We sell consumables and small bench instruments to biology labs, and customers keep asking for a personal centrifuge for quick spins and small spin filters.
We need a mini centrifuge for eight 1.5/2 mL tubes, sold as a set that also takes smaller tubes.

1. Main load: eight capped tubes, 10.8 mm in diameter under a 13 mm rim, 39 to 40.6 mm long.
2. Smaller ware: 0.5 mL tubes (7.9 mm body), single 0.2 mL tubes (6.0 mm body, 17° cone) and four strips of eight 0.2 mL tubes at 9 mm pitch. Users change over without tools.
3. At least 2,400 g at the tips of the 1.5/2 mL tubes, with any balanced load from two tubes to eight, filled with liquid of 1.2 g/mL. Continuous duty, 5 to 40 °C.
4. One-handed use with nothing to set. The user must see whether the rotor is still turning.
5. Opening takes one finger and at most 15 N, and the unit must not tip. Drive power is off before the lid's front has risen 4 mm, and the rotor stops within 15 s.
6. It stays put when opposite tubes differ by 0.1 g.
7. Closed size at most 175 mm wide, 200 mm deep and 135 mm high, without the power lead. Mass at most 0.8 kg, since it moves between benches and hoods.
8. A leaking tube must not wet the electronics. Surfaces are wiped with 70% ethanol, and whatever holds tubes can be washed.
9. Mains of 100 to 240 V. We sell in several countries and want one bench unit for all.
10. 20,000 sets a year, at a factory cost of 30 euros or less per set, tooling apart.
11. Our works does machining, sheet metal, plastics moulding and assembly. Regular suppliers cover castings, extrusions, rubber, springs, circuit boards, plating, painting and catalogue parts.

# The design

**What 2,400 g does to a tube**

I set 7,000 rpm, which is 733 rad/s. The tips then need a radius of 44 mm. A full 2 mL tube weighs about 3.4 g with its centre near 34 mm, so it pulls outward with 0.0034 × 733² × 0.034 = 62 N. In a hole at 45° that splits into 44 N on the rim and 44 N sideways on the body.

A difference of 0.1 g between opposite tubes gives 0.0001 × 733² × 0.034 = 1.8 N, turning 117 times a second. The whole unit weighs only about 6 N.

**Radius against speed**

Eight 13 mm rims set the smallest ring. I put the hole centres on a 21 mm radius, 16.1 mm apart, which leaves about 3.5 mm between rims. Tubes leaning at 45° then reach 49 mm, and 1.118 × 10⁻⁵ × 4.9 × 7,000² = 2,680 g.

| Choice | Alternative | Why it loses |
|---|---|---|
| 49 mm at 7,000 rpm | 60 mm at 6,000 rpm, also about 2,400 g | 22 mm more width: 178 mm against 175 |
| Plug-top adapter, 24 V | Mains supply inside | Mains insulation beside a wet bowl, and a sealed unit to approve for each country |
| Brushed motor | Brushless motor with controller | Dearer, and needed only if the brushed motor can't stay above about 6,660 rpm in continuous duty |
| Motor on soft rubber | Motor screwed to the base | Passes the 1.8 N shake straight to the bench |
| Plastic base | 3 mm steel floor for steadiness | Adds over 0.4 kg to a 0.6 kg unit |
| Latch moulded into the housing | Separate latch, pivot and spring | Three more pieces to buy and fit |

**Eight sloping holes from two mould halves**

Closed sleeves at 45° would need eight angled pins in the mould. I support each tube only where it pushes: on a flat seat under its rim and in a U-shaped cradle under the rotor's skirt. The mould halves can then meet inside the holes. At rest the tubes droop to 34°, and spinning lifts them into the cradles.

The rotor is PC-ABS. Its dish is 2.5 mm thick, growing to 3.4 mm at the foot, and the 1.5 mm cradle walls spread into it. I estimate 18 MPa at worst, with a single opposite pair loaded. An overspeed test must confirm that.

**Changing rotors by hand**

Both rotors sit on one hub. A 20° cone centres them, and four dogs in a square socket drive them. Two spring clips hook over the bore's upper edge. The hooks' undersides slope, so they press harder when spinning pushes the clips outward. A central nut would need a tool or a firm grip on a loaded rotor.

The hub is acetal, because each clip bends 0.85 mm as a rotor passes. It is moulded over a brass core, which gives the set screw a metal thread and the shaft a close bore.

**Keeping the shake off the bench**

The motor hangs in a stamped plate on four bellows of soft natural rubber. Its resonances should lie below running speed, so that the rotor turns about its own centre of mass. I estimate the last one at about 5,200 rpm, or 5,800 with the strip rotor, to be tested. The washers and seats (15 and 13 mm) are wider than the plate's 10.7 mm holes, so the drive stays captive if the rubber fails.

**Lid to start, rocker to stop**

Shutting the lid pushes a plunger down 5.3 mm onto a changeover microswitch. Shut, the switch feeds the motor. Open, it connects the motor to a resistor, and the motor brakes as a generator. A rocker at the rear is a second way to stop. A solenoid lock with a speed sensor must keep the lid shut until standstill, even when the plug is pulled, because the tube tips pass at 733 × 0.049 = 36 m/s. The rocker is then the user's only stop: it must start the braking but leave the lock its power, and the lock's price counts against the 30 euro aim.

The latch is a tongue 24 mm wide and 0.9 mm thick, freed by two slots in the housing's rim. Pressing its ledge swings the catch clear, and a sill stops it after 0.95 mm. The front feet stand 63 mm in front of the axis and the finger presses at about 81 mm, so the unit tips at 5.9 × 63 / 18 = about 21 N.

The lid is clear polycarbonate. A thrown tube carries ½ × 0.0034 × 25² = about 1 J, and the rotor stays in view. A burst rotor throws more than that, so a test before release must show that lid, latch and housing contain it. Fully open, at 95°, the lid lies past its balance point. Squeezed rubber rings at the hinge hold it part open.

**Where a spill goes**

Liquid drips off the hub's lower edge into a well in the motor cover, and two drains lead it to the bowl. The cover grips the bowl's opening like a grommet. The board lies at the rear, with no opening in the deck above it.

**Pieces and processes**

At 20,000 a year, moulds and a progressive die pay for themselves.

| Piece | Material | Process | What it asks of the shape |
|---|---|---|---|
| Housing, base | ABS V0 | Injection moulding | About 2.2 mm walls, draft, cored towers |
| Lid | PC | Injection moulding, polished | Even 2.5 mm wall, pocketed tail |
| Both rotors | PC-ABS | Injection moulding | Holes formed where the halves meet |
| Tube adapters | PP | Injection moulding | Tapered bores |
| Hub | Acetal | Moulded over its core | Gaps beside and under the hooks |
| Hub core | Brass C360 | Turned, knurled | Bore and outside in one chucking |
| Plunger | Acetal | Injection moulding | Flat blade, parted through its middle |
| Motor cover | TPE | Injection moulding | Outside groove within reach of two side jaws |
| Motor plate | Steel DC01, zinc plated | Stamping | Bend radius of one thickness |
| Isolators | Natural rubber | Compression moulding | Small undercuts |
| Feet | NBR | Compression moulding | Barb that strips out |
| Plunger spring | Stainless steel 304 | Coiled | Room round the stem |
| Drive board | FR4 | Etched and populated | Screws near the socket |

**Bought parts**

These are the 12 V motor, the 24 V 20 W adapter, the barrel socket, rocker, microswitch, grooved hinge pins, O-rings, screws, washers, leads, cable tie and hex key. The motor draws about 12 × 0.8 = 9.6 W in running, which leaves the adapter room for starting.

**Order of assembly**

1. Push the feet into the base, then screw on the board and the microswitch.
2. Fit isolators and motor to the plate, and screw this unit to its posts.
3. Drop in spring and plunger, and connect the leads.
4. Snap cover and rocker into the housing, plug in the rocker's leads, lower the housing over the plunger and screw it on from below.
5. Push the hub down to the shaft's end and tighten the set screw.
6. Fit friction rings, lid and hinge pins, then check the switching point.
7. Clip on the rotor and test speed, vibration and braking.

**Check against the brief**

| Need | Verdict |
|---|---|
| 1. Eight tubes | Met: 11.0 mm holes; the cradles are open at the end for either length. Room for spin filters, which stand above their tubes, to be tested |
| 2. Smaller ware, no tools | Met for fit: eight adapters of each size and a 32-hole strip rotor, whose strength is to be tested. Changing rotors in gloves to be tested |
| 3. 2,400 g | Met at 7,000 rpm with 2,680 g; speed must stay above about 6,660 rpm for the shortest tubes, to be tested. Rotor strength and continuous duty to be tested |
| 4. One hand, rotor in view | Rotor in view: met. One hand: to be tested that the unit does not slide when a finger presses the rear rocker, which the lid lock makes part of every run |
| 5. Opening at 15 N, no tipping | About 5 N expected, to be tested; tips at about 21 N |
| 5. Power off within 4 mm | About 1.6 mm expected, to be tested on every unit |
| 5. Stop within 15 s | To be tested |
| 6. Stays put with 0.1 g | To be tested |
| 7. Size | Met: 156 wide, about 177 deep over ledge and rocker, 118 high |
| 7. Mass | Met: about 0.6 kg |
| 8. Spills and cleaning | Leak path, and ethanol on the ABS and PC, to be tested; rotors and adapters lift off for washing |
| 9. Mains | Met: the adapter takes 100 to 240 V; its plug changes with the country |
| 10. Cost | Not costed: the whole set, with lock and cut-out, must be priced against 30 euros before release; brushed motor, moulded-in latch and two-part rotor mould serve it, lid lock and imbalance cut-out add to it |
| Safety: lid locked until standstill | Missed: to be worked out, see the first weak spot |
| Safety: motor cuts out when the load is unbalanced | Missed: to be worked out, see the second weak spot |

Weak spots, all still open in the model below; the first two must go before release:
- Without a lid lock, the rotor can still be turning when the lid is open. Still to be worked out are a bolt that a spring shuts and power draws, its place at the lid, the speed sensor, the rocker's circuit, and a way to free the tubes after a power cut.
- There is no imbalance sensor, so the user must load tubes in opposite pairs. One full tube alone pulls with 62 N in a 6 N unit, so the motor must cut out by itself. Still to be worked out are the sensor, its place, and a level that one full tube trips but the 1.8 N from a 0.1 g difference does not, even as the drive runs up through its resonances.
- Finger room at the clips is tight with a full rotor; tubes should come out first, and a trial in gloves must show that this is enough.
- The lid overlaps the rim but does not seal, so it does not contain aerosols. I have yet to ask you whether users will spin infectious samples, which would need a sealed rotor lid.
- The latch's root reaches an estimated 1% strain at the sill, so it needs a life test, with ethanol wiping, before release; if it cracks, the tongue must be longer.

design.py (build123d, millimetres) builds the pieces and their assembly, and ends with product, the parts list, where each made piece names the folder of its shop programs. Its other words: bodies: what moves as one, the first standing still; joins: how the copies of a body hold; joints: a tree, each at 0 in the pose drawn; after: joints that move first; holds_by: the pair that keeps a setting, or hand, or load; stops: copies that meet at the end of a range; followers: pushed along until they touch; springs: their two ends; cables: drawn only; order: each copy with the way it comes from, and how far; show: about six seconds of the product at work; comes_out: pulls right out; along: threaded on before the wire is fixed; beside: lies by the product; tube: a soft hose that may be pinched shut; prop: only held or worked on; limbs: a latch, tab or flap that bends as part of its piece; yearly: how many are made in a year; spec: the ratings, loads, sizes and flows of such a product; harnesses: wires and cables with their ends, holds and runs, cut to length. Part 1 of 2:

FILE: design.py
"""Mini centrifuge for eight 1.5/2 mL tubes, 7000 rpm, with its strip rotor and adapters."""
from math import cos, radians, sin, tan

from build123d import *


WALL, DRAFT, GAP = 2.2, 1, 0.3
SIDES = (1, -1)

# Housing: heights are above the bench
SKIRT_R, SKIRT_Z, DECK_R, DECK_Z, TAPER = 78, 7, 73, 47, 7
RIM_R, RIM_Z, RIM_TAPER = 68.5, 57, 8
BOWL_R, BOWL_FLOOR_R, BOWL_Z, OPENING_R = 55, 48, 52, 26
TAIL_ANGLE, REAR_Y = 17, 88.5
CEILING_Z = RIM_Z - WALL

# Latch
WINDOW_W, WINDOW_Z, NOTCH_W = 26.4, 38, 34
SILL_W, SILL_Z = 18, 39.2  # stops the ledge once the catch has moved 0.95 mm
TONGUE_W, TONGUE_T, LEDGE_Z, LEDGE_T, LEDGE_REACH = 24, 0.9, 42.2, 2, 83
ROOF_T, ROOT_R = 1.2, 4  # the rim's top bends with the tongue, which keeps the strain at the sill to 1%
TONGUE_END = LEDGE_Z - LEDGE_T
CATCH_W, CATCH_Z, CATCH_R, CATCH_BITE, LATCH_SWING = 14, 44, 70.3, 0.6, 5
LIP_Z = CATCH_Z - DECK_Z - GAP

# Lid and hinge
LID_WALL, LID_TAPER, DOME_R, TAIL_H = 2.5, 15.5, 70, 9
PAD_W, PAD_H, TAB_H, LIP_W = 33.4, 19, 4.4, 17.5
HINGE_Y, HINGE_H, LUG_IN, LUG_OUT, FIN_R = 82, 4.5, 13, 30, 11
LUG_WALL, HINGE_DECK = 4.4, 4
PIN_D, PIN_RIDGE, PIN_L, PIN_X = 3, 0.1, 30, 6.5  # grooved pins, whose ridges bite into the lugs
RING_BORE, RING_CORD, RING_X = 4, 2, 28.6  # friction rings, squeezed 19% between lug and lid
RING_SEAT = RING_BORE + 2 * RING_CORD - 0.1  # grips the ring until the lid is on
LID_POSE, LID_OPEN = 47, 95
HINGE_Z = DECK_Z + HINGE_H

# Rotors: heights are above the hub's seat
SEAT_Z, ROTOR_WALL, ROTOR_R, ROTOR_H, DISH_R, DISH_ANGLE = 77.5, 2.5, 45.5, 15.5, 13, 40
DISH_T = 3.4  # the dish's wall thickens toward its foot, on the underside
PLACES, ROTOR_POSE = 8, -11
HOLE_D, HOLE_ALONG = 11, 10.8  # tube 1.5 and tube 2 hole
REST_LEAN, SPIN_LEAN, TUBE_LIFT = 34, 45, 0.2  # tubes droop at rest and swing out into their cradles
CRADLE_R, CRADLE_W, CRADLE_T, CRADLE_Z = 40, 8.4, 1.5, -0.3
FLARE_AT, FLARE_L, FLARE_ANGLE, BLEND_R = 30, 12, 30, 7  # a cradle's walls spread and blend into the dish
BORE_D, SQUARE, FIT = 15, 17.5, 0.2
CONE_D, CONE_ANGLE, BORE_L = SQUARE - GAP, 20, 4.5  # the cone on which a rotor sits
SOCKET_H, RAMP_ANGLE = 6.3, 30
STRIP_L, STRIP_FLAT, WING, WING_ANGLE, DIMPLE_PITCH = 74, 12, 19, 35, 29
STRIP_PITCH, PCR_D, SMALL_D = 9, 6.1, 8.1  # pitch 9, and the holes for tube 0.2 and tube 0.5
TUBE_D, TUBE_RIM, TUBE_L = 10.8, 13, 40  # tube 1.5
ADAPTER_LONG, ADAPTER_SHORT, COLLAR_H = 21, 12.5, 4.3
PCR_CONE, PCR_SEAT = 17, 5  # included angle and length of the seat for the cone of tube 0.2

# Hub and drive
CLIP_ROOT, CLIP_TOP, CLIP_W, CLIP_T, CLIP_SWING = -6.5, 9.5, 5.4, 1.5, 6
HOOK, HOOK_ANGLE, HOOK_PRELOAD = 1, 25, 0.3  # a seated rotor keeps each clip bent by the preload
HUB_R, HUB_FOOT, HUB_TOP, DOG_W, DOG_H, SET_SCREW_Z, SET_SCREW_L = (BORE_D - GAP) / 2, -8.6, 5.5, 6, 3, -4.8, 6
HOOK_Z = BORE_L - (GAP / 2 + HOOK_PRELOAD) * tan(radians(HOOK_ANGLE))
CORE_D, CORE_L, CORE_Z, CORE_BORE, CORE_CHAMFER = 9.2, 11.5, -8, 3.19, 0.3
MOTOR_D, MOTOR_L, MOTOR_Z, MOTOR_BOSS, MOTOR_PITCH, TAG_PITCH = 27.7, 38, 58, 10, 17, 21
SHAFT_D, SHAFT_FLAT, FLAT_L = 3.17, 1.2, 10.5
SHAFT_L = SEAT_Z + CORE_Z + CORE_L - MOTOR_Z  # the hub's cap rests on the shaft's end
PLATE_T, BEND_R, PLATE_W, PLATE_SPAN, PLATE_DROP, PLATE_CORNER, MOTOR_HOLE = 1.2, 1.2, 18, 30.4, 22, 3, 2.8
MOUNT_X, MOUNT_Y, MOUNT_HOLE, MOUNT_EDGE, MOUNT_H = 27.5, 11, 10.7, 8, 16
MOUNT_Z = MOTOR_Z - PLATE_DROP + PLATE_T / 2
MOUNTS = [(x * MOUNT_X, y * MOUNT_Y) for x in SIDES for y in SIDES]
POST_Z = MOUNT_Z + MOUNT_H / 2 - 0.6  # the washers preload the isolators
WASHER_D, MOUNT_SEAT = 15, 13  # both wider than the plate's holes, so that the drive is captive
WASHER_T, LOCK_T = 1, 0.4
RPM = 7000

# Motor cover: heights are above the bowl's floor
COVER_R, COVER_LIP_Z, COVER_H = 30, 14.2, 19
WELL_R, WELL_Z, WELL_T, NECK_R, NECK_H, DRAIN_W = 12, 14.7, 1.5, 3.8, 1.5, 4
SQUEEZE = 0.3  # of the flange on the bowl's floor, against spills

# Base
FOOT_H, FOOT_NECK, BOSS_D, PILOT_D, TOWER_D, TOWER_Z = 2, 6, 6, 2.4, 10, 42
FLOOR_Z = FOOT_H + WALL
FEET = [(s * x, y) for x, y in ((20, -63), (65, -10), (38, 72)) for s in SIDES]  # the front pair bears the push on the latch
BACKSTOP = (0, -62.2)  # this tower stops the latch tongue when that is pushed in
TOWERS = [(s * x, y) for x, y in ((52, -30), (42, 43)) for s in SIDES]
TIE = (44, 0)

# Lid switch and its plunger
PLUNGER_R, PLUNGER_ANGLE, NUB_L, NUB_W, STROKE = 61, -121, 10.9, 2.6, 5.3
STEM_W, ARM_L, GUIDE_D, GUIDE_Z, GUIDE_L, COLLAR_Z = 3.6, 13, 7, 30, 16, 44
SPRING_D, SPRING_WIRE, SPRING_FREE = 5.5, 0.45, 18.5
SWITCH_AT, SWITCH_T, SWITCH_PITCH, SWITCH_PILOT, STAND_L = (-16, -43.5, 31.4), 6.4, 9.5, 1.7, 8
LEVER_AT, LEVER_L, LEVER_RISE = (7.5, 0, 7), 21, 15

# Board, socket and rocker
BOARD_L, BOARD_W, BOARD_T, BOARD_Y, BOARD_Z = 66, 44, 1.6, 63, 13
BOARD_HOLES = [(x * (BOARD_L / 2 - 4), y * (BOARD_W / 2 - 4)) for x in SIDES for y in SIDES]
JACK_X, JACK_H, JACK_L, JACK_HOLE, PLUG_L = -17, 6.5, 14.5, 11, 30  # barrel socket 5.5 x 2.1
JACK_LEGS = [(0, -13.7, 0), (0, -7.7, 0), (-4.7, -10.7, 90)]  # place from the mouth, and turn
SUPPLY_L, SUPPLY_H = 64, 24
ROCKER_X, ROCKER_Z, ROCKER_TILT, ROCKER_HOLE = 18, 33, 12, (19.6, 12.9)  # 21 x 15 rocker in a panel of 2 to 3

# Places
JACK = Pos(JACK_X, BOARD_Y + BOARD_W / 2, BOARD_Z + BOARD_T + JACK_H) * Rot(X=-90)
SUPPLY = Pos(33, 194, 0) * Rot(Z=-90)
ROCKER = Pos(ROCKER_X, REAR_Y, SKIRT_Z) * Rot(X=DRAFT) * Pos(Z=ROCKER_Z - SKIRT_Z) * Rot(X=-90)
PLUNGER = Rot(Z=PLUNGER_ANGLE) * Pos(PLUNGER_R, 0)
TOWER_TOPS = [([*TOWERS, BACKSTOP], TOWER_D, TOWER_Z), (MOUNTS, MOUNT_SEAT, MOUNT_Z - MOUNT_H / 2),
              ([PLUNGER], TOWER_D, GUIDE_Z - GUIDE_L + 2)]
LID = Pos(0, HINGE_Y, HINGE_Z) * Rot(X=-LID_POSE) * Pos(0, -HINGE_Y, -HINGE_H)
HOLE = Pos(DISH_R, 0, ROTOR_WALL) * Rot(Y=-DISH_ANGLE) * Pos(HOLE_ALONG, 0, 0.4) * Rot(Y=DISH_ANGLE - SPIN_LEAN)
DROOP = HOLE * Pos(HOLE_D / 2, 0) * Rot(Y=SPIN_LEAN - REST_LEAN) * Pos(-TUBE_D / 2 - 0.02, 0, TUBE_LIFT)
TURNS = [Rot(Z=(k + 0.5) * 360 / PLACES) for k in range(PLACES)]  # the hub's clips face gaps between the tubes
WINGS = [Rot(Z=turn) * Pos(STRIP_FLAT, 0, ROTOR_WALL) * Rot(Y=-WING_ANGLE)
         * Pos(WING / 2, 0, -ROTOR_WALL / 2) for turn in (0, 180)]
SPINDLE = Pos(Z=SEAT_Z) * Rot(Z=ROTOR_POSE)
TUBES = [SPINDLE * turn * DROOP for turn in TURNS]
UP = (Align.CENTER, Align.CENTER, Align.MIN)
CUT, KEEP = Mode.SUBTRACT, Mode.INTERSECT


def slope(angle):
    return tan(radians(angle))


def rim_r(z):
    """Radius of the raised rim's outside at height z."""
    return RIM_R - (z - DECK_Z) * slope(RIM_TAPER)


def profile(*corners, plane=Plane.XZ):
    """A sketch through corners (u, v), or (u, v, radius) where they are rounded."""
    with BuildSketch(plane) as sketch:
        Polygon(*[corner[:2] for corner in corners], align=None)
        for u, v, radius in (corner for corner in corners if len(corner) == 3):
            fillet(sketch.vertices().sort_by_distance((u, v))[0], radius)
    return sketch.sketch


def both_sides(*corners):
    """The corners of a right half, followed by their mirror images."""
    return [*corners, *[(-u, *rest) for u, *rest in reversed(corners)]]


def block(x0, x1, y0, y1, z0, z1, radius=0):
    """A box with draft from z0 toward z1; its upper edges along x may be rounded."""
    root = Plane(((x0 + x1) / 2, (y0 + y1) / 2, z0), (1, 0, 0), (0, 0, z1 - z0))
    with BuildPart(root) as part:
        Box(abs(x1 - x0), abs(y1 - y0), abs(z1 - z0), align=UP)
        draft(part.faces().filter_by(Axis.Z, reverse=True), root, DRAFT)
        if radius:
            fillet(part.edges().filter_by(Axis.X).group_by(Axis.Z)[-1], radius)
    return part.part


def drum(radius, rear, z0, z1, taper, corner=0):
    """A drum with a flat-backed tail, narrowing from z0 toward z1."""
    x, y = radius * cos(radians(TAIL_ANGLE)), radius * sin(radians(TAIL_ANGLE))
    root = Plane((0, 0, z0), z_dir=(0, 0, z1 - z0))
    with BuildPart() as part:
        with BuildSketch(Plane.XY.offset(z0)):
            with BuildLine():
                ThreePointArc((-x, y), (0, -radius), (x, y))
                Polyline(both_sides((x, y), (x - (rear - y) * slope(TAIL_ANGLE), rear)))
            make_face()
        extrude(amount=z1 - z0)
        draft(part.faces().filter_by(GeomType.CYLINDER), root, taper)
        draft(part.faces().sort_by(Axis.Y)[-1], root, DRAFT)
        if corner:
            back = part.faces().sort_by(Axis.Y)[-1].edges().sort_by(Axis.X)
            fillet([back[0], back[-1]], corner)
    return part.part


def band(width, *corners):
    """The front part, so wide, of a ring with this section."""
    with BuildPart() as part:
        revolve(profile(*corners))
        with Locations((0, -SKIRT_R / 2)):
            Box(width, SKIRT_R, 2 * RIM_Z, mode=KEEP)
    return part.part


def fin_slot(side, wall=0):
    """The pocket in the deck for a fin of the lid, grown by a wall."""
    return block(side * (LUG_OUT - wall), side * (LUG_OUT + WALL + 2 * GAP + wall), HINGE_Y - FIN_R - 1.5 - wall,
                 HINGE_Y + 0.6 + wall, DECK_Z, HINGE_Z - FIN_R - 0.5 - wall)


def housing_room():
    """The inside of the housing, with the openings that lead up from it."""
    under, thick, roof = DECK_Z - WALL, DECK_Z - HINGE_DECK, RIM_Z - ROOF_T
    with BuildPart() as room:
        add(drum(SKIRT_R - WALL, REAR_Y - WALL, SKIRT_Z, under, TAPER, 2))
        fillet(room.edges().group_by(Axis.Z)[-1], 0.6)
        extrude(profile(*both_sides((NOTCH_W / 2 + 2, under), (WINDOW_W / 2 + 1, TONGUE_END))), SKIRT_R, mode=CUT)
        extrude(profile(*both_sides((LUG_OUT + 12, under), (LUG_OUT + 7, thick))), -REAR_Y, mode=CUT)  # bears the lid's stop
        for s in SIDES:  # walls close the fins' slots, and keep spills off the board
            add(fin_slot(s, 1.4), mode=CUT)
        revolve(profile((0, TONGUE_END), *[(rim_r(z) - WALL, z) for z in (TONGUE_END, CEILING_Z)],
                        (BOWL_R + 0.7, CEILING_Z, 1), (BOWL_FLOOR_R + 0.7, BOWL_Z - WALL, 6),
                        (OPENING_R, BOWL_Z - WALL), (OPENING_R, BOWL_Z), (0, BOWL_Z)))
        add(band(WINDOW_W, (BOWL_R + 0.5, TONGUE_END), (rim_r(TONGUE_END) - TONGUE_T, TONGUE_END),
                 (rim_r(roof) - TONGUE_T, roof, ROOT_R), (BOWL_R + 1, roof, 0.8)))  # thins the latch tongue and its root
        for s in SIDES:  # hollows of the lugs
            add(block(s * (LUG_IN + LUG_WALL), s * (RING_X - LUG_WALL), HINGE_Y - 2.4, HINGE_Y + 2.4, thick, HINGE_Z + 2.4, 2.1))
        with BuildPart(mode=Mode.PRIVATE) as funnel:  # leads the plunger's nub into its slot as the housing goes on
            top = DECK_Z + STROKE + 1
            add(block(0, NUB_L + 0.5, -5, 5, 34, top))
            extrude(profile(*both_sides((4.5, 34), (NUB_W / 2 + 0.4, DECK_Z - 1), (NUB_W / 2 + GAP, top)), plane=Plane.YZ),
                    2 * NUB_L, mode=KEEP)
        add(PLUNGER * funnel.part)
    return room.part


def make_housing():
    with BuildPart() as housing:
        add(drum(SKIRT_R, REAR_Y, SKIRT_Z, DECK_Z, TAPER, 4))
        fillet(housing.edges().group_by(Axis.Z)[-1], 0.8)
        dip = DECK_Z - (NOTCH_W - WINDOW_W) / 2  # the shoulder falls at 45 degrees to the latch's window
        extrude(profile(*both_sides((NOTCH_W / 2, DECK_Z), (WINDOW_W / 2, dip), (WINDOW_W / 2, WINDOW_Z),
                                    (SILL_W / 2 + 1, WINDOW_Z), (SILL_W / 2, SILL_Z))), SKIRT_R, mode=CUT)
        revolve(profile((0, TONGUE_END), (rim_r(TONGUE_END), TONGUE_END), (rim_r(RIM_Z), RIM_Z, 2), (BOWL_R, RIM_Z, 1.5),
                        (BOWL_FLOOR_R, BOWL_Z, 4), (0, BOWL_Z)))
        for s in SIDES:  # hinge lugs, and slots for the lid's fins
            add(block(s * LUG_IN, s * LUG_OUT, HINGE_Y - 4.9, HINGE_Y + 4.9, DECK_Z, HINGE_Z + 4.8, 4.5))
            add(fin_slot(s), mode=CUT)
        add(housing_room(), mode=CUT)

        # Two slots free the latch tongue, which carries the catch rib and the thumb ledge
        with BuildSketch(Plane.XZ.offset(RIM_R)):
            with Locations((0, (WINDOW_Z + CEILING_Z) / 2)), GridLocations((WINDOW_W + TONGUE_W) / 2, 0, 2, 1):
                RectangleRounded((WINDOW_W - TONGUE_W) / 2, CEILING_Z - WINDOW_Z, 0.55)
        extrude(amount=7, both=True, mode=CUT)
        add(band(CATCH_W, (RIM_R, CATCH_Z), (CATCH_R, CATCH_Z), (CATCH_R, CATCH_Z + 0.3),
                 (CATCH_R - 0.9, CATCH_Z + 1.9), (rim_r(CATCH_Z + 2.5) - 0.1, CATCH_Z + 2.5)))
        with BuildPart():
            revolve(profile((rim_r(LEDGE_Z) - 0.2, TONGUE_END + 0.1), (LEDGE_REACH + 2, TONGUE_END + 0.3),
                            (LEDGE_REACH + 2, LEDGE_Z - 0.2), (rim_r(LEDGE_Z) - 0.2, LEDGE_Z)))
            extrude(profile(*both_sides((TONGUE_W / 2, -RIM_R + 2), (TONGUE_W / 2 - 1.5, -LEDGE_REACH, 4)), plane=Plane.XY),
                    RIM_Z, mode=KEEP)

        # Screw bosses
        with Locations([(*at, TOWER_Z) for at in TOWERS]):
            Cone(BOSS_D / 2 - 0.1, BOSS_D / 2 + 0.1, CEILING_Z - TOWER_Z, align=UP)
            Cone(PILOT_D / 2, PILOT_D / 2 - 0.12, CEILING_Z - TOWER_Z, align=UP, mode=CUT)

        # Press seats of the hinge pins, recesses of the friction rings, socket and rocker openings
        with Locations(Pos(0, HINGE_Y, HINGE_Z) * Rot(Y=90)):
            Cylinder(PIN_D / 2, 2 * LUG_OUT, mode=CUT)
        with Locations([Pos(s * RING_X, HINGE_Y, HINGE_Z) * Rot(Y=s * 90) for s in SIDES]):
            Cylinder(RING_SEAT / 2, LUG_OUT - RING_X, align=UP, mode=CUT)
        with Locations(JACK):
            Cylinder(JACK_HOLE / 2, 5, align=UP, mode=CUT)
        with Locations(Pos(ROCKER.position) * Rot(X=90)):
            Box(*ROCKER_HOLE, 2 * WALL + 1, mode=CUT)
    return housing.part


def tower(d, top):
    """A round tower on the base, and the hollow that cores it from below."""
    flare = (top - FOOT_H) * slope(1.5)
    shapes = []
    for r, z in ((d / 2, top), (d / 2 - 1.6, top - 2)):
        with BuildPart() as part:
            revolve(profile((0, FOOT_H), (r + flare, FOOT_H), (r, z, 0.5), (0, z)))
        shapes.append(part.part)
    return shapes


def base_tray():
    tray = drum(SKIRT_R - 4, REAR_Y - 4, SKIRT_Z + 2, FLOOR_Z, DRAFT, 1.5)
    return tray.fillet(1, tray.edges().group_by(Axis.Z)[0])


def tie_window():
    return Pos(TIE) * block(-3, 3, -3, 3, FOOT_H, FLOOR_Z + 2.4)


def stand_hollow():
    x, y, z = SWITCH_AT
    return block(x - 7.4, x + 7.4, y + SWITCH_T / 2 + 1, y + SWITCH_T / 2 + STAND_L - 1.6, FOOT_H, z - 5.5)


def make_base():
    """A tray whose lip locates the housing's skirt."""
    with BuildPart() as base:
        add(drum(SKIRT_R - 1, REAR_Y - 1, SKIRT_Z, FOOT_H, 15, 3))
        fillet(base.edges().group_by(Axis.Z)[0], 2)
        add(drum(SKIRT_R - WALL - GAP, REAR_Y - WALL - GAP, SKIRT_Z, SKIRT_Z + 2, TAPER, 2))
        add(base_tray(), mode=CUT)

        # Towers for housing, latch, isolators and plunger
        for places, d, top in TOWER_TOPS:
            outside, hollow = tower(d, top)
            with Locations(places):
                add(outside)
                add(hollow, mode=CUT)
        with Locations([(*at, TOWER_Z) for at in TOWERS]):
            Hole(1.7, 3)
        with Locations(PLUNGER * Pos(Z=GUIDE_Z) * Rot(X=180)):
            Cone(GUIDE_D / 2, GUIDE_D / 2 + 0.25, GUIDE_L - 1, align=UP)
        with BuildSketch(PLUNGER * Pos(Z=GUIDE_Z - GUIDE_L)):  # the flat-sided bore keeps the plunger from turning
            play = FIT + 2 * GUIDE_L * slope(DRAFT / 2)
            Rectangle(STEM_W + play, NUB_W + play)
        extrude(amount=GUIDE_L, taper=DRAFT / 2, mode=CUT)

        # Screw posts for isolators and board
        board = [(u, BOARD_Y + v) for u, v in BOARD_HOLES]
        for places, top, foot in ((MOUNTS, POST_Z, MOUNT_Z - MOUNT_H / 2), (board, BOARD_Z, FLOOR_Z)):
            taper = (top - foot) * slope(0.55)
            with Locations([Pos(*at, top) * Rot(X=180) for at in places]):
                Cone(BOSS_D / 2 - 0.1, BOSS_D / 2 - 0.1 + taper, top - foot, align=UP)
                Cone(PILOT_D / 2, PILOT_D / 2 - taper, top - foot, align=UP, mode=CUT)

        # Hollow stand of the lid switch, faced square where that bears
        with Locations(SWITCH_AT):
            add(block(-9, 9, SWITCH_T / 2 - 0.6, SWITCH_T / 2 + STAND_L, FLOOR_Z - SWITCH_AT[2], -4))
            with GridLocations(SWITCH_PITCH, 0, 2, 1):
                add(block(-2.3, 2.3, SWITCH_T / 2 - 0.15, SWITCH_T / 2 + STAND_L - 0.5, -4, 2.5))
                Cylinder(SWITCH_PILOT / 2, 4 * STAND_L, rotation=(90, 0, 0), mode=CUT)
            Box(20, SWITCH_T, 8, mode=CUT)
        add(stand_hollow(), mode=CUT)

        # Vents, holes for the feet and a bridge for the cable tie
        with Locations(TIE):
            add(block(-2, 2, -4.5, 4.5, FLOOR_Z, FLOOR_Z + 4, 1))
        add(tie_window(), mode=CUT)
        with BuildSketch(Plane.XY.offset(FOOT_H)):
            with PolarLocations(14, 10):
                SlotOverall(12, 2.5)
            with Locations((0, BOARD_Y)), GridLocations(6, 0, 7, 1):
                SlotOverall(20, 2.5, rotation=90)
            with Locations(FEET):
                Circle(FOOT_NECK / 2)
        extrude(amount=WALL, mode=CUT)
    return base.part


def dome(inset):
    """The lid's cone and spherical crown, so far inside its outer face."""
    lean = radians(LID_TAPER)
    r, centre = DOME_R - inset, (DECK_R * cos(lean) - DOME_R) / sin(lean)
    with BuildPart() as part:
        with BuildSketch(Plane.XZ):
            with BuildLine():
                crown = CenterArc((0, centre), r, LID_TAPER, 90 - LID_TAPER)
                Polyline(crown @ 1, (0, 0), (DECK_R - inset / cos(lean), 0), crown @ 0)
            make_face()
        revolve()
    return part.part


def lid_tail():
    return drum(DECK_R - 0.1, HINGE_Y + HINGE_H - 0.2, 0, TAIL_H, LID_TAPER)


def pad_outline():
    """The thumb pad and latch tab as seen from the front, drawn through the lid's wall."""
    with BuildPart() as prism:
        with BuildSketch(Plane.XZ):
            Ellipse(PAD_W / 2, PAD_H)
            Rectangle(2 * PAD_W, 2 * PAD_H, align=(Align.CENTER, Align.MAX), mode=CUT)
            Trapezoid(PAD_W, TAB_H, 45, rotation=180, align=(Align.CENTER, Align.MIN))
        extrude(amount=SKIRT_R)
    return prism.part


def pin_hole(side):
    """A close bearing in the lid's middle knuckle; the outer knuckle lets the pin's ridges pass."""
    with BuildPart() as hole:
        for x, play in ((PIN_X, 0.1), (LUG_IN, GAP)):
            with Locations(Pos(side * x, HINGE_Y, HINGE_H) * Rot(Y=side * 90)):
                Cylinder((PIN_D + play) / 2, 2 * DECK_R, align=UP)
    return hole.part


def make_lid():
    roof, cheek, middle = TAIL_H - LID_WALL, LUG_OUT + GAP, LUG_IN - GAP - LUG_WALL
    with BuildPart() as lid:
        add(lid_tail())
        fillet(lid.edges().filter_by(Axis.X).sort_by(Axis.Z)[0], 5)  # the square edge above it is the stop
        add(dome(0))
        add(dome(LID_WALL), mode=CUT)

        # Thumb pad, running on below the rim as the latch tab, and the lip that hooks under the catch rib
        with BuildPart():
            with BuildSketch(Plane.XZ):
                with BuildLine():
                    face = ThreePointArc((DECK_R + 1.6, -TAB_H), (DECK_R + 0.8, 0), (DECK_R - 4.8, PAD_H + 1))
                    Polyline(face @ 1, (DECK_R - 7, PAD_H + 1), (DECK_R - 2.3, 0), (DECK_R - 1.5, -TAB_H), face @ 0)
                make_face()
            revolve()
            add(pad_outline(), mode=KEEP)
        lip_r = CATCH_R - CATCH_BITE
        add(band(LIP_W, (DECK_R, LIP_Z), (lip_r, LIP_Z), (lip_r, LIP_Z - 0.5), (lip_r + 0.35, -TAB_H), (DECK_R, -TAB_H)))
        add(band(LIP_W, (DECK_R - 1, 0), (lip_r, 0), (lip_r - 0.1, 4)))  # roofs the catch pocket

        # Two ribs behind the pad meet the housing's rim beside the tongue, and so set the catch's bite
        with BuildPart():
            add(band(PAD_W - 2, (DECK_R - 2, 0.5), *[(rim_r(DECK_Z + z) + 0.05, z) for z in (5, 14)], (DECK_R - 5, 14)))
            Box(PAD_W - 5, 2 * DECK_R, 2 * PAD_H, mode=CUT)

        # Pockets in the tail leave three knuckles
        with BuildPart(mode=CUT):
            for s in SIDES:
                add(block(s * (cheek + WALL), s * DECK_R, 46, REAR_Y, 0, roof))
            add(drum(DECK_R - WALL, REAR_Y, 0, roof, LID_TAPER), mode=KEEP)
            extrude(profile((HINGE_Y - 4, 0, 3), (HINGE_Y - 4.2, TAIL_H), (REAR_Y, TAIL_H), (REAR_Y, 0), plane=Plane.YZ),
                    DECK_R, both=True, mode=CUT)
            for s in SIDES:
                add(block(s * (LUG_IN - GAP), s * cheek, 60, REAR_Y, 0, TAIL_H - HINGE_DECK))
                notch = block(s * (LUG_IN - GAP), s * cheek, HINGE_Y - 5.8, REAR_Y + 2, 0, TAIL_H)
                add(notch.fillet(1.5, notch.edges().group_by(Axis.Z)[1]))
                with Locations(Pos(s * (cheek - 0.1), HINGE_Y + HINGE_H + 0.3) * Rot(Z=45)):  # lead-in for the friction ring
                    Box(2, 2, TAIL_H, align=UP)
            add(block(-middle, middle, 60, HINGE_Y + 2.2, 0, roof))
            Cone(DECK_R - 0.4, DECK_R - 0.2, TAIL_H, align=UP, mode=CUT)

        # Guide fins and pin holes
        with BuildPart():
            for s in SIDES:
                add(block(s * cheek, s * (cheek + WALL), HINGE_Y - FIN_R, HINGE_Y - 1, 0, -FIN_R))
            with Locations(Pos(0, HINGE_Y, HINGE_H) * Rot(Y=90)):
                Cylinder(FIN_R, 2 * DECK_R, mode=KEEP)
        for s in SIDES:
            add(pin_hole(s), mode=CUT)
    return lid.part


def drive_socket():
    """A rotor's boss and square rim. The rim's sides come to points, which slide off the hub's dogs and turn it into line."""
    side = SQUARE / 2 + 2
    ramps = [(0, -SOCKET_H), *both_sides((side, side * slope(RAMP_ANGLE) - SOCKET_H), (side, 1))]
    with BuildPart() as socket:
        with BuildSketch():
            RectangleRounded(SQUARE + 3, SQUARE + 3, 3.5)
            RectangleRounded(SQUARE, SQUARE, 2, mode=CUT)
        extrude(amount=-SOCKET_H - 1)
        draft(socket.faces().filter_by(GeomType.CYLINDER), Plane.XY, -DRAFT)
        with BuildPart(mode=KEEP):
            for plane in (Plane.XZ, Plane.YZ):
                extrude(profile(*ramps, plane=plane), side, both=True)
        revolve(profile((0, 0), (BORE_D / 2 + 3, 0), (BORE_D / 2 + 3, ROTOR_WALL), (BORE_D / 2 + 1.5, BORE_L), (0, BORE_L)))
    return socket.part


def cone_z(r):
    """Height at which the seat's cone has narrowed to this radius."""
    return (CONE_D / 2 - r) / slope(CONE_ANGLE)


def rotor_bore():
    r = BORE_D / 2
    return profile((0, 0), (CONE_D / 2, 0), (r, cone_z(r)), (r, BORE_L), (0, BORE_L))


def cradles():
    """U-shaped walls under the skirt, in which the spinning tubes lie down to their middles."""
    root, toe = [(HOLE * Pos(HOLE_D / 2 - 1.3, 0, -along)).position for along in (3.7, 22)]
    half = CRADLE_W / 2
    flare = both_sides((half, FLARE_AT + 4), (half, FLARE_AT, BLEND_R), (half + FLARE_L * slope(FLARE_ANGLE), FLARE_AT - FLARE_L))
    with BuildPart() as wall:
        extrude(profile(*flare, plane=Plane((0, 0, CRADLE_Z), x_dir=(0, -1, 0))), ROTOR_H, taper=-DRAFT)
        for inset, taper, mode in ((0, -DRAFT, Mode.ADD), (CRADLE_T, DRAFT, CUT)):
            with BuildSketch(Pos(FLARE_AT, 0, CRADLE_Z)):
                SlotOverall(2 * (CRADLE_R - FLARE_AT - inset), CRADLE_W - 2 * inset)
            extrude(amount=ROTOR_H, taper=taper, mode=mode)
    with BuildPart() as part:
        with Locations(TURNS):
            add(wall.part)
        revolve(profile((DISH_R + 2, 0), (root.X, root.Z, BLEND_R), (toe.X, toe.Z), (ROTOR_R - 1.5, 1),
                        (30, ROTOR_H - 1.5)), mode=KEEP)
    return part.part


def tube_room():
    """Flat seat for a tube's rim, its hole, its bed in the cradle with a rounded end, and room for it to droop."""
    r, rim = HOLE_D / 2, TUBE_RIM / 2 + 0.2
    with BuildPart() as spun:
        revolve(profile((0, 1), (rim + 1.2, 1), (rim, 0), (r, 0), (r, -19, 8), (r + 1, -24), (0, -24)))
    with BuildPart() as room:
        add(HOLE * spun.part)
        with Locations(DROOP * Pos(Z=-3)):
            Cylinder(TUBE_D / 2, 8)
    return room.part


def make_rotor():
    crest = DISH_R + (ROTOR_H - ROTOR_WALL) / slope(DISH_ANGLE)
    shift, under = ROTOR_WALL * slope(DISH_ANGLE / 2), ROTOR_H - ROTOR_WALL
    foot = DISH_R + shift + (DISH_T - ROTOR_WALL) / sin(radians(DISH_ANGLE))
    beds, room = cradles(), tube_room()
    with BuildPart() as rotor:
        revolve(profile((0, 0), (0, ROTOR_WALL), (DISH_R, ROTOR_WALL, 2), (crest, ROTOR_H, 2),
                        (32, ROTOR_H, 2.4), (32.4, under), (ROTOR_R, 1.5, 1), (ROTOR_R - 1.7, -0.4, 1),
                        (30.2, under - 1.4, 1), (30, under), (crest + shift, under), (foot, 0, 4)))
        add(drive_socket())
        revolve(rotor_bore(), mode=CUT)
        with Locations([turn * HOLE * Rot(X=180) for turn in TURNS]):  # pads square to the spinning tubes
            Cone(TUBE_RIM / 2, TUBE_RIM / 2 + 1, 1.5, align=UP)
        add(beds)
        with Locations(TURNS):
            add(room, mode=CUT)
    return rotor.part


def make_strip_rotor():
    top, under = [(WINGS[0] * Pos(WING / 2, 0, s * ROTOR_WALL / 2)).position for s in SIDES]
    heel = STRIP_FLAT + ROTOR_WALL * slope(WING_ANGLE / 2)
    with BuildPart() as rotor:
        extrude(profile(*both_sides((heel, 0, 3), (under.X, under.Z), (top.X, top.Z), (STRIP_FLAT, ROTOR_WALL, 1))),
                STRIP_L / 2, both=True)
        end = both_sides((under.X + 0.5, STRIP_L / 2, 3), (STRIP_FLAT, STRIP_L / 2 - 1))
        extrude(profile(*end, *[(-x, -y, *radius) for x, y, *radius in end], plane=Plane.XY), ROTOR_H, taper=DRAFT, mode=KEEP)
        add(drive_socket())
        revolve(rotor_bore(), mode=CUT)
        with GridLocations(0, DIMPLE_PITCH, 1, 2):
            Cone(1.3, 0.8, 0.4, align=UP, mode=CUT)
        with Locations(WINGS), GridLocations(STRIP_PITCH, STRIP_PITCH, 2, 8):
            Cylinder(PCR_D / 2, ROTOR_WALL + 1, mode=CUT)
    return rotor.part


def make_adapter(length, bore, waist, taper):
    """Hangs in a rotor hole like a 1.5 mL tube; the collar's underside is at z = 0.

    The bore has its size at the height waist, opens toward the mouth, and narrows below by taper a side.
    """
    end, r = COLLAR_H - length, bore / 2
    mouth = r + (COLLAR_H - waist) * slope(0.5)
    with BuildPart() as adapter:
        revolve(profile((r, waist), (mouth, COLLAR_H - 0.5), (mouth + 0.3, COLLAR_H), (TUBE_RIM / 2 - 0.9, COLLAR_H),
                        (TUBE_RIM / 2, 2), (TUBE_RIM / 2 + 0.1, 0), (TUBE_D / 2, 0), (TUBE_D / 2 + end * slope(0.7), end, 0.4),
                        (r - (waist - end) * slope(taper), end)))
    return adapter.part


def make_long_adapter():
    """Tube 0.5 hole: the tube hangs by its rim."""
    return make_adapter(ADAPTER_LONG, SMALL_D, 0, -0.5)


def make_short_adapter():
    """A 0.2 mL tube sits on its cone, with its tip through the end."""
    return make_adapter(ADAPTER_SHORT, PCR_D, COLLAR_H - ADAPTER_SHORT + PCR_SEAT, PCR_CONE / 2)


def hub_blank():
    """The cone centres and carries a rotor, four dogs drive it, and the clips' sloping hooks press it down, harder as they spin."""
    r, core_r, core_top, nose = HUB_R, CORE_D / 2, CORE_Z + CORE_L, HOOK_Z + HOOK * slope(HOOK_ANGLE)
    cap = [(0, HUB_TOP), (0, core_top), (core_r - CORE_CHAMFER, core_top), (core_r, core_top - CORE_CHAMFER)]
    drip_edge = [(core_r, CORE_Z), (r - 1.2, CORE_Z), (r - 0.9, HUB_FOOT), (r - 0.15, HUB_FOOT)]
    gable = [(0, -GAP), *both_sides((DOG_W / 2, -GAP - DOG_W / 2 * slope(RAMP_ANGLE + 3)), (DOG_W / 2, -DOG_H))]
    with BuildPart() as hub:
        for turn in (45, -45):  # the dogs are the corners of a square
            extrude(profile(*gable, plane=Plane.XZ.rotated((0, 0, turn))), SQUARE, both=True)
        with BuildSketch():
            RectangleRounded(SQUARE - GAP, SQUARE - GAP, 2)
            Circle(r, mode=CUT)
        extrude(amount=-DOG_H, mode=KEEP)
        revolve(profile(*drip_edge, (r, -DOG_H), (CONE_D / 2, -DOG_H), (CONE_D / 2, 0), (r - 0.7, cone_z(r - 0.7)),
                        (r - 1, HUB_TOP), *cap))

        # Two clips stand in gaps of the sleeve
        with BuildSketch(Plane.XY.offset(CLIP_TOP).reverse()):
            with PolarLocations(0, 2):
                Polygon((2, -2.4), (10, -5.6), (10, 5.6), (2, 2.4), align=None)
        extrude(amount=CLIP_TOP - CLIP_ROOT, taper=0.6, mode=CUT)
        with BuildPart():
            revolve(profile((0, CLIP_ROOT), (r - 0.12, CLIP_ROOT), (r, HOOK_Z), (r + HOOK, nose), (r + HOOK, nose + 0.3),
                            (r, nose + 2.3), (r - 0.1, CLIP_TOP, 0.5), (0, CLIP_TOP)))
            add(block(-10, 10, -CLIP_W / 2, CLIP_W / 2, CLIP_ROOT, CLIP_TOP), mode=KEEP)
            extrude(profile(*both_sides((r - CLIP_T - 0.35, CLIP_ROOT), (r - CLIP_T + 0.1, CLIP_TOP))), CLIP_W, both=True, mode=CUT)

        # The cap closes the core's bore and stops the pinched clips
        revolve(profile((core_r - 0.05, HUB_TOP), *cap))
    return hub.part


def set_screw_hole():
    """M3, tapped through hub and core together."""
    with BuildPart(Plane.XZ) as hole:
        with Locations((0, SET_SCREW_Z)):
            Cylinder(1.5, CONE_D / 2, align=UP)
    return hole.part


def make_hub():
    with BuildPart() as hub:
        add(hub_blank())
        add(set_screw_hole(), mode=CUT)
    return hub.part


def core_blank():
    """Knurled where the hub is moulded over it."""
    with BuildPart() as core:
        Cylinder(CORE_D / 2, CORE_L, align=UP)
        chamfer(core.edges().sort_by(Axis.Z)[-1], CORE_CHAMFER)
        Hole(CORE_BORE / 2)
    return core.part


def make_hub_core():
    with BuildPart() as core:
        add(core_blank())
        add(Pos(Z=-CORE_Z) * set_screw_hole(), mode=CUT)
    return core.part


def make_motor_cover():
    """Stands on the bowl's floor; its groove grips the opening like a grommet."""
    under, neck = WELL_Z - WELL_T, WELL_Z + NECK_H
    # What drips off the hub falls outside a neck round the shaft, and two drains lead it to the bowl
    well = [(WELL_R + 0.4, COVER_H, 0.8), (WELL_R, WELL_Z), (NECK_R + 1.4, WELL_Z + 0.2), (NECK_R + 1.2, neck), (NECK_R, neck),
            (NECK_R + 0.1, under), (WELL_R + WELL_T, under), (WELL_R + WELL_T + 0.4, 17, 0.6)]
    gutter = band(DRAIN_W + 2 * WELL_T, (WELL_R + 1, under), (20, under), (20, WELL_Z), (15, 18), (WELL_R + 1, 18))
    with BuildPart() as cover:
        revolve(profile((OPENING_R, -SQUEEZE), (COVER_R, -SQUEEZE), (COVER_R, 2, 0.6), (27.2, 2.1), (20.4, 13.6),
                        (21.8, COVER_LIP_Z), (21.6, 15.2, 1), (16, COVER_H - 0.1, 4), *well, (15.5, 17, 2),
                        (18, 14.4), (OPENING_R - 2, 3.6, 3), (OPENING_R - 1.8, -WALL - 2), (OPENING_R - 0.5, -WALL - 2),
                        (OPENING_R + 0.8, -WALL - 0.5), (OPENING_R + 0.8, -WALL), (OPENING_R, -WALL)))
        with PolarLocations(0, 2, start_angle=90):
            add(gutter)
            add(block(-DRAIN_W / 2, DRAIN_W / 2, -COVER_R, 1 - WELL_R, COVER_H, WELL_Z), mode=CUT)
    return cover.part


def make_motor_plate():
    """A hat section; the motor's face bears on z = 0."""
    inner, outer, end, big = PLATE_SPAN / 2, PLATE_SPAN / 2 + PLATE_T, MOUNT_X + MOUNT_EDGE, BEND_R + PLATE_T
    with BuildPart() as plate:
        extrude(profile(*both_sides((outer, PLATE_T, big), (outer, PLATE_T - PLATE_DROP, BEND_R), (end, PLATE_T - PLATE_DROP),
                                    (end, -PLATE_DROP), (inner, -PLATE_DROP, big), (inner, 0, BEND_R))), PLATE_W / 2, both=True)
        heel, side = MOUNT_X - MOUNT_EDGE, MOUNT_Y + MOUNT_EDGE
        foot = both_sides((PLATE_W / 2, outer + BEND_R), (PLATE_W / 2, heel, 1),
                          (side, heel, PLATE_CORNER), (side, end, PLATE_CORNER))
        for s in SIDES:
            extrude(profile(*foot, plane=Plane((0, 0, -PLATE_DROP), x_dir=(0, s, 0))), PLATE_T)
        Hole((MOTOR_BOSS + FIT) / 2)
        with GridLocations(MOTOR_PITCH, 0, 2, 1):
            Hole(MOTOR_HOLE / 2)
        with Locations(MOUNTS):
            Hole(MOUNT_HOLE / 2)
    return plate.part


def make_isolator():
    belly, bore, end, lip, wall = MOUNT_HOLE / 2, BOSS_D / 2 - 0.1, MOUNT_H / 2, PLATE_T / 2, 1
    shoulder = end - 1.6
    half = [(belly, lip), (belly + 1.3, lip), (belly + 1.3, lip + 1), (belly, lip + 1.3), (belly, shoulder, 1.4),
            (bore + wall, shoulder), (bore + wall, end), (bore, end), (bore, shoulder - wall), (belly - wall, shoulder - wall, 0.4)]
    with BuildPart() as isolator:
        revolve(profile(*half, *[(r, -z, *radius) for r, z, *radius in reversed(half)]))
    return isolator.part


def make_foot():
    neck = FOOT_NECK / 2
    with BuildPart() as foot:
        revolve(profile((0, 0), (6, 0, 1), (7, FOOT_H), (neck, FOOT_H), (neck, FLOOR_Z), (neck + 0.8, FLOOR_Z),
                        (neck + 0.8, FLOOR_Z + 0.5), (neck - 0.8, FLOOR_Z + 3), (0, FLOOR_Z + 3)))
    return foot.part


def make_plunger():
    """The spring bears on z = 0; the nub points to +x, the arm to -x works the switch, the horn is the upper stop."""
    top, horn = DECK_Z + STROKE - COLLAR_Z, CEILING_Z - COLLAR_Z
    stem, end = STEM_W / 2, GUIDE_Z - GUIDE_L - COLLAR_Z - 1
    with BuildPart() as plunger:
        extrude(profile((-ARM_L, 0), (-stem, 0), (-stem, end, 1), (stem, end, 1), (stem, 0), (NUB_L, 0), (NUB_L, top, 0.3),
                        (2, top), (2, horn), (-2, horn), (-2, 6, 2), (-ARM_L, 3, 1)), NUB_W / 2, both=True)
        Cylinder(GUIDE_D / 2, 1.5, align=UP)
    return plunger.part


def make_ring(outside, bore, height):
    with BuildPart() as ring:
        Cylinder(outside / 2, height, align=UP)
        Hole(bore / 2)
    return ring.part


def make_plunger_spring():
    return make_ring(SPRING_D, SPRING_D - 2 * SPRING_WIRE, COLLAR_Z - GUIDE_Z)


def make_board():
    with BuildPart() as board:
        with BuildSketch():
            Rectangle(BOARD_L, BOARD_W)
            with Locations(BOARD_HOLES):
                Circle(1.6, mode=CUT)
            with Locations([Pos(JACK_X + x, BOARD_W / 2 + y) * Rot(Z=turn) for x, y, turn in JACK_LEGS]):
                SlotOverall(3, 1, mode=CUT)
        extrude(amount=BOARD_T)
    return board.part


# Bought parts

def make_motor():
    with BuildPart() as motor:
        revolve(profile((0, -MOTOR_L - 2.5), (MOTOR_BOSS / 2, -MOTOR_L - 2.5), (MOTOR_BOSS / 2, -MOTOR_L),
                        (MOTOR_D / 2, -MOTOR_L), (MOTOR_D / 2, 0, 1), (MOTOR_BOSS / 2, 0), (MOTOR_BOSS / 2, 2.5), (0, 2.5)))
        Hole(SHAFT_D / 2 + 0.02, MOTOR_L)
        with GridLocations(MOTOR_PITCH, 0, 2, 1):
            Hole(1.25, 5)
        with Locations((0, 0, -MOTOR_L - 2)), GridLocations(TAG_PITCH, 0, 2, 1):
            Box(0.5, 2.8, 4)
    return motor.part


def make_motor_shaft():
    with BuildPart() as shaft:
        with Locations((0, 0, -MOTOR_L)):
            Cylinder(SHAFT_D / 2, MOTOR_L + SHAFT_L, align=UP)
        with Locations((0, -SHAFT_FLAT - 1, SHAFT_L - FLAT_L / 2)):
            Box(4, 2, FLAT_L, mode=CUT)
    return shaft.part


def make_lid_switch():
    """Subminiature changeover switch; the origin lies between its screw holes."""
    with BuildPart() as switch:
        with Locations((0, 0, -3)):
            Box(20, SWITCH_T, 9.5, align=UP)
        with Locations(LEVER_AT):
            Box(3, SWITCH_T, 3)
            Box(3, 4.1, 3, mode=CUT)
            Cylinder(0.52, SWITCH_T, rotation=(90, 0, 0), mode=CUT)
        with GridLocations(SWITCH_PITCH, 0, 2, 1):
            Cylinder(1.2, SWITCH_T, rotation=(90, 0, 0), mode=CUT)
        with Locations((0, 0, -5)), GridLocations(8, 0, 3, 1):
            Box(0.5, 2.8, 4)
    return switch.part


def make_switch_lever():
    with BuildPart() as lever:
        Box(LEVER_L, 4, 0.3, align=(Align.MAX, Align.CENTER, Align.CENTER))
        Cylinder(0.5, SWITCH_T, rotation=(90, 0, 0))
    return lever.part


def make_power_switch():
    with BuildPart() as switch:
        Box(21, 15, 2, align=UP)
        with Locations((0, 0, -11)):
            Box(19, 12.7, 11, align=UP)
        extrude(profile(*both_sides((10.3, -WALL), (9.5, -8))), 2, both=True)  # snap wings
        with Locations((0, 0, -14)), GridLocations(7, 0, 2, 1):
            Box(0.8, 4.8, 6)
        Box(17, 10.2, 10, mode=CUT)
        Cylinder(1.02, 12, rotation=(90, 0, 0), mode=CUT)
    return switch.part


def make_rocker():
    with BuildPart() as rocker:
        extrude(profile((7.5, -2), (7.2, 4.2, 0.5), (0, 3.4, 20), (-7.2, 4.2, 0.5), (-7.5, -2)), 5, both=True)
        Cylinder(1, 11.9, rotation=(90, 0, 0))
    return rocker.part


def make_screw(d, length, head_d, head_h, point):
    """Pan head with a cross recess."""
    with BuildPart() as screw:
        revolve(profile((0, -length), (d / 2 - point / 2, -length), (d / 2, point - length), (d / 2, 0), (head_d / 2, 0),
                        (head_d / 2, head_h, head_h / 2), (0, head_h)))
        with Locations((0, 0, head_h)):
            Box(d, d / 4, head_h, mode=CUT)
            Box(d / 4, d, head_h, mode=CUT)
    return screw.part


def make_set_screw():
    with BuildPart() as screw:
        revolve(profile((0, -SET_SCREW_L), (1.15, -SET_SCREW_L), (1.5, 0.35 - SET_SCREW_L), (1.5, 0), (0, 0)))
        with BuildSketch():
            RegularPolygon(0.75, 6, major_radius=False)
        extrude(amount=-1.6, mode=CUT)
    return screw.part


def make_hinge_pin():
    with BuildPart() as pin:
        Cylinder(PIN_D / 2, PIN_L, align=UP)
        chamfer(pin.edges().filter_by(GeomType.CIRCLE), 0.3)
        with Locations((0, 0, PIN_L / 2)), PolarLocations(PIN_D / 2 - PIN_RIDGE, 3):
            Cylinder(2 * PIN_RIDGE, PIN_L / 2)
    return pin.part


def make_friction_ring():
    with BuildPart() as ring:
        Torus((RING_BORE + RING_CORD) / 2, RING_CORD / 2)
    return ring.part


def make_sample(level=-10):
    """The inside of a tube, up to a level."""
    with BuildPart() as sample:
        revolve(profile((0, 2 - TUBE_L), (1.4, 2 - TUBE_L, 1.4), (4.5, 19.2 - TUBE_L), (4.5, level), (0, level)))
    return sample.part


def make_tube():
    """Capped 1.5 mL tube; the rim's underside is at z = 0."""
    rim = TUBE_RIM / 2
    with BuildPart() as tube:
        revolve(profile((0, 1.2 - TUBE_L), (2.1, 1.2 - TUBE_L, 2.3), (5.25, 19.2 - TUBE_L), (TUBE_D / 2, 0), (rim, 0),
                        (rim, 1.2), (0, 1.2)))
        add(make_sample(1.2), mode=CUT)
        revolve(profile((0, 1), (3.6, 1), (3.6, -2), (4.4, -2), (4.4, 1.3), (rim, 1.3), (rim, 2.2),
                        (4, 2.2), (3.6, 1.7), (0, 1.7)))
        with BuildSketch(Plane.XY.offset(1.3)):  # thumb tab
            with Locations((2 - rim, 0)):
                Circle(3.6)
            Circle(rim - 2, mode=CUT)
        extrude(amount=0.9)
        extrude(profile((rim - 0.6, 0.4), (rim + 2.4, 0.4, 0.8), (rim + 2.4, 2.2, 0.8), (rim - 0.6, 2.2)), 2, both=True)  # hinge
    return tube.part


def make_mains_adapter():
    with BuildPart() as adapter:
        Box(30, SUPPLY_L, SUPPLY_H, align=UP)
        fillet(adapter.edges(), 2)
        with Locations(Pos(-15, 12, SUPPLY_H / 2) * Rot(Y=-90)):  # Europlug, EN 50075
            Box(13.7, 35.3, 23, align=UP)
            chamfer(adapter.edges(Select.LAST).filter_by(Axis.X), 4.6)
            Cylinder(SUPPLY_H / 2 - 2.5, 5, align=UP)
            with GridLocations(0, 18.6, 1, 2):
                Cylinder(2, 42, align=UP)
    return adapter.part


def make_dc_socket():
    """The mouth is at z = 0, the board lies toward +y; without pin and legs."""
    with BuildPart() as socket:
        extrude(profile(*both_sides((4.5, JACK_H), (4.5, -4.5)), plane=Plane.XY), -3.5)
        extrude(profile(*both_sides((4.5, JACK_H), (4.5, -4, 4)), plane=Plane.XY), -JACK_L)
        Hole(2.8, 10)
    return socket.part

def make_dc_plug():
    with BuildPart() as plug:
        revolve(profile((0, -9.5), (2.75, -9.5, 0.5), (2.75, 0), (4.75, 0), (4.75, 20, 2), (3, 23), (2.5, PLUG_L), (0, PLUG_L)))
        with Locations([(0, 0, PLUG_L - 2 * k) for k in (1, 2, 3)]):  # grooves of the strain relief
            add(make_ring(8, 4.4, 0.7), mode=CUT)
    return plug.part


def make_hex_key():
    with BuildPart() as key:
        with BuildLine():
            FilletPolyline((0, 0), (90, 0), (90, -20), radius=3)
        with BuildSketch(Plane.YZ):
            RegularPolygon(0.75, 6, major_radius=False)
        sweep()
    return key.part


if __name__ == "__main__":
    tube, sample, isolator, foot = make_tube(), make_sample(), make_isolator(), make_foot()
    pin, ring = make_hinge_pin(), make_friction_ring()
    washer, lock_washer = make_ring(WASHER_D, 3.2, WASHER_T), make_ring(5.5, 2.7, LOCK_T)
    screw = make_screw(2.9, 9.5, 5.5, 2.4, 2.3)
    switch_screw, motor_screw = make_screw(2.2, 13, 4.2, 1.8, 1.8), make_screw(2.5, 5, 5, 2.1, 0.3)
    long_adapter, short_adapter = make_long_adapter(), make_short_adapter()
    row = [105 + 15 * k for k in range(PLACES)]
    assembly = Compound(children=[
        Location() * make_base(),  # Base-1
        Location() * make_housing(),  # Housing-1
        *[Pos(*at) * foot for at in FEET],  # Foot
        *[Pos(*at, TOWER_Z - 2) * Rot(X=180) * screw for at in TOWERS],  # Housing screw
        LID * make_lid(),  # Lid-1
        *[Pos(s * PIN_X, HINGE_Y, HINGE_Z) * Rot(Y=s * 90) * pin for s in SIDES],  # Hinge pin
        *[Pos(s * (RING_X + RING_CORD / 2), HINGE_Y, HINGE_Z) * Rot(Y=90) * ring for s in SIDES],  # Friction ring
        Pos(Z=BOWL_Z) * make_motor_cover(),  # Motor cover-1
        Pos(Z=MOTOR_Z) * make_motor_plate(),  # Motor plate-1
        Pos(Z=MOTOR_Z) * make_motor(),  # Motor-1
        Pos(Z=MOTOR_Z) * Rot(Z=ROTOR_POSE) * make_motor_shaft(),  # Motor shaft-1
        *[Pos(s * MOTOR_PITCH / 2, 0, MOTOR_Z + PLATE_T) * lock_washer for s in SIDES],  # Lock washer
        *[Pos(s * MOTOR_PITCH / 2, 0, MOTOR_Z + PLATE_T + LOCK_T) * motor_screw for s in SIDES],  # Motor screw
        *[Pos(*at, MOUNT_Z) * isolator for at in MOUNTS],  # Isolator
        *[Pos(*at, POST_Z) * washer for at in MOUNTS],  # Washer
        *[Pos(*at, POST_Z + WASHER_T) * screw for at in MOUNTS],  # Isolator screw
        SPINDLE * Pos(Z=CORE_Z) * make_hub_core(),  # Hub core-1
        SPINDLE * make_hub(),  # Hub-1
        SPINDLE * Pos(0, -SHAFT_FLAT - SET_SCREW_L, SET_SCREW_Z) * Rot(X=90) * make_set_screw(),  # Set screw-1
        SPINDLE * make_rotor(),  # Rotor-1
        *[place * tube for place in TUBES],  # Tube
        *[place * sample for place in TUBES],  # Sample
        PLUNGER * Pos(Z=COLLAR_Z) * make_plunger(),  # Plunger-1
        PLUNGER * Pos(Z=GUIDE_Z) * make_plunger_spring(),  # Plunger spring-1
        Pos(SWITCH_AT) * make_lid_switch(),  # Lid switch-1
        Pos(SWITCH_AT) * Pos(LEVER_AT) * Rot(Y=LEVER_RISE) * make_switch_lever(),  # Switch lever-1
        *[Pos(SWITCH_AT) * Pos(s * SWITCH_PITCH / 2, -SWITCH_T / 2) * Rot(X=90) * switch_screw for s in SIDES],  # Switch screw
        Pos(0, BOARD_Y, BOARD_Z) * make_board(),  # Drive board-1
        *[Pos(x, BOARD_Y + y, BOARD_Z + BOARD_T) * screw for x, y in BOARD_HOLES],  # Board screw
        ROCKER * make_power_switch(),  # Power switch-1
        ROCKER * Rot(Y=-ROCKER_TILT) * make_rocker(),  # Rocker-1
        JACK * make_dc_socket(),  # DC socket-1
        JACK * make_dc_plug(),  # DC plug-1
        SUPPLY * make_mains_adapter(),  # Mains adapter-1
        Pos(38, 138, SOCKET_H) * make_strip_rotor(),  # Strip rotor-1
        *[Pos(-64, y, COLLAR_H) * Rot(X=180) * long_adapter for y in row],  # Long adapter
        *[Pos(-48, y, COLLAR_H) * Rot(X=180) * short_adapter for y in row],  # Short adapter
        Pos(74, 187, 0.75) * Rot(Z=-90) * make_hex_key(),  # Hex key-1
    ])


def copies(name, count):
    return [f"{name}-{k + 1}" for k in range(count)]


def point(place, x=0, y=0, z=0):
    return list((place * Pos(x, y, z)).position)


def way(place, x=0, y=0, z=0):
    return list((place * Pos(x, y, z)).position - place.position)


def put(names, side=(0, 0, 1), travel=70):
    return {"put": [names] if isinstance(names, str) else names, "from": list(side), "travel": travel}


def act(name, joint, grip, at, by, curve, hold="Housing-1"):
    return {"act": name, "joint": joint, "from": curve[0][0], "to": curve[-1][0], "grip": grip, "at": at, "hold": hold,
            "by": by, "curve": curve, "source": "worked"}


def made(folder, material, finish):
    return {"folder": folder, "material": material, "finish": finish}


MOTOR = "brushed DC motor, size 385, 12 V 10 W, 7000 rpm under load"
LID_SWITCH = "subminiature changeover microswitch with hinge lever, 5 A, 0.5 N"
POWER_SWITCH = "snap-in rocker switch 21 x 15, 6 A, 4 N"
TUBE = "microtube 1.5 mL with its sample"
AMPS = 0.8  # running; 1.2 at most in starting, and 2 as braking begins
TAG_Z = MOTOR_Z - MOTOR_L - 3
SHUT, OPEN, ROTOR_OFF, PLUG_OUT = -LID_POSE, LID_OPEN - LID_POSE, 15, 14
LID_DRAG = ["Plunger spring-1", ["Friction ring-1", "Lid-1"], ["Friction ring-2", "Lid-1"]]
TUBE_GRIP = point(TUBES[0], TUBE_RIM / 2 + 1.5, 0, 1.5)
COIL = [point(Pos(6, 312, 2 + k / 2) * Rot(Z=-45 * k), -52) for k in range(23)]
KIT = ["Strip rotor-1", *copies("Long adapter", PLACES), *copies("Short adapter", PLACES), "Hex key-1", "Mains adapter-1"]

product = {
    "name": "Mini centrifuge, 8 x 1.5/2 mL",
    "yearly": 20000,
    "pieces": {
        "Housing": made("housing", "ABS V0", "white plastic"),
        "Base": made("base", "ABS V0", "black plastic"),
        "Lid": made("lid", "PC", "#1f4a82 clear plastic"),
        "Rotor": made("rotor", "PC-ABS", "#23262b plastic"),
        "Strip rotor": made("strip_rotor", "PC-ABS", "#23262b plastic"),
        "Long adapter": made("long_adapter", "PP", "black plastic"),
        "Short adapter": made("short_adapter", "PP", "black plastic"),
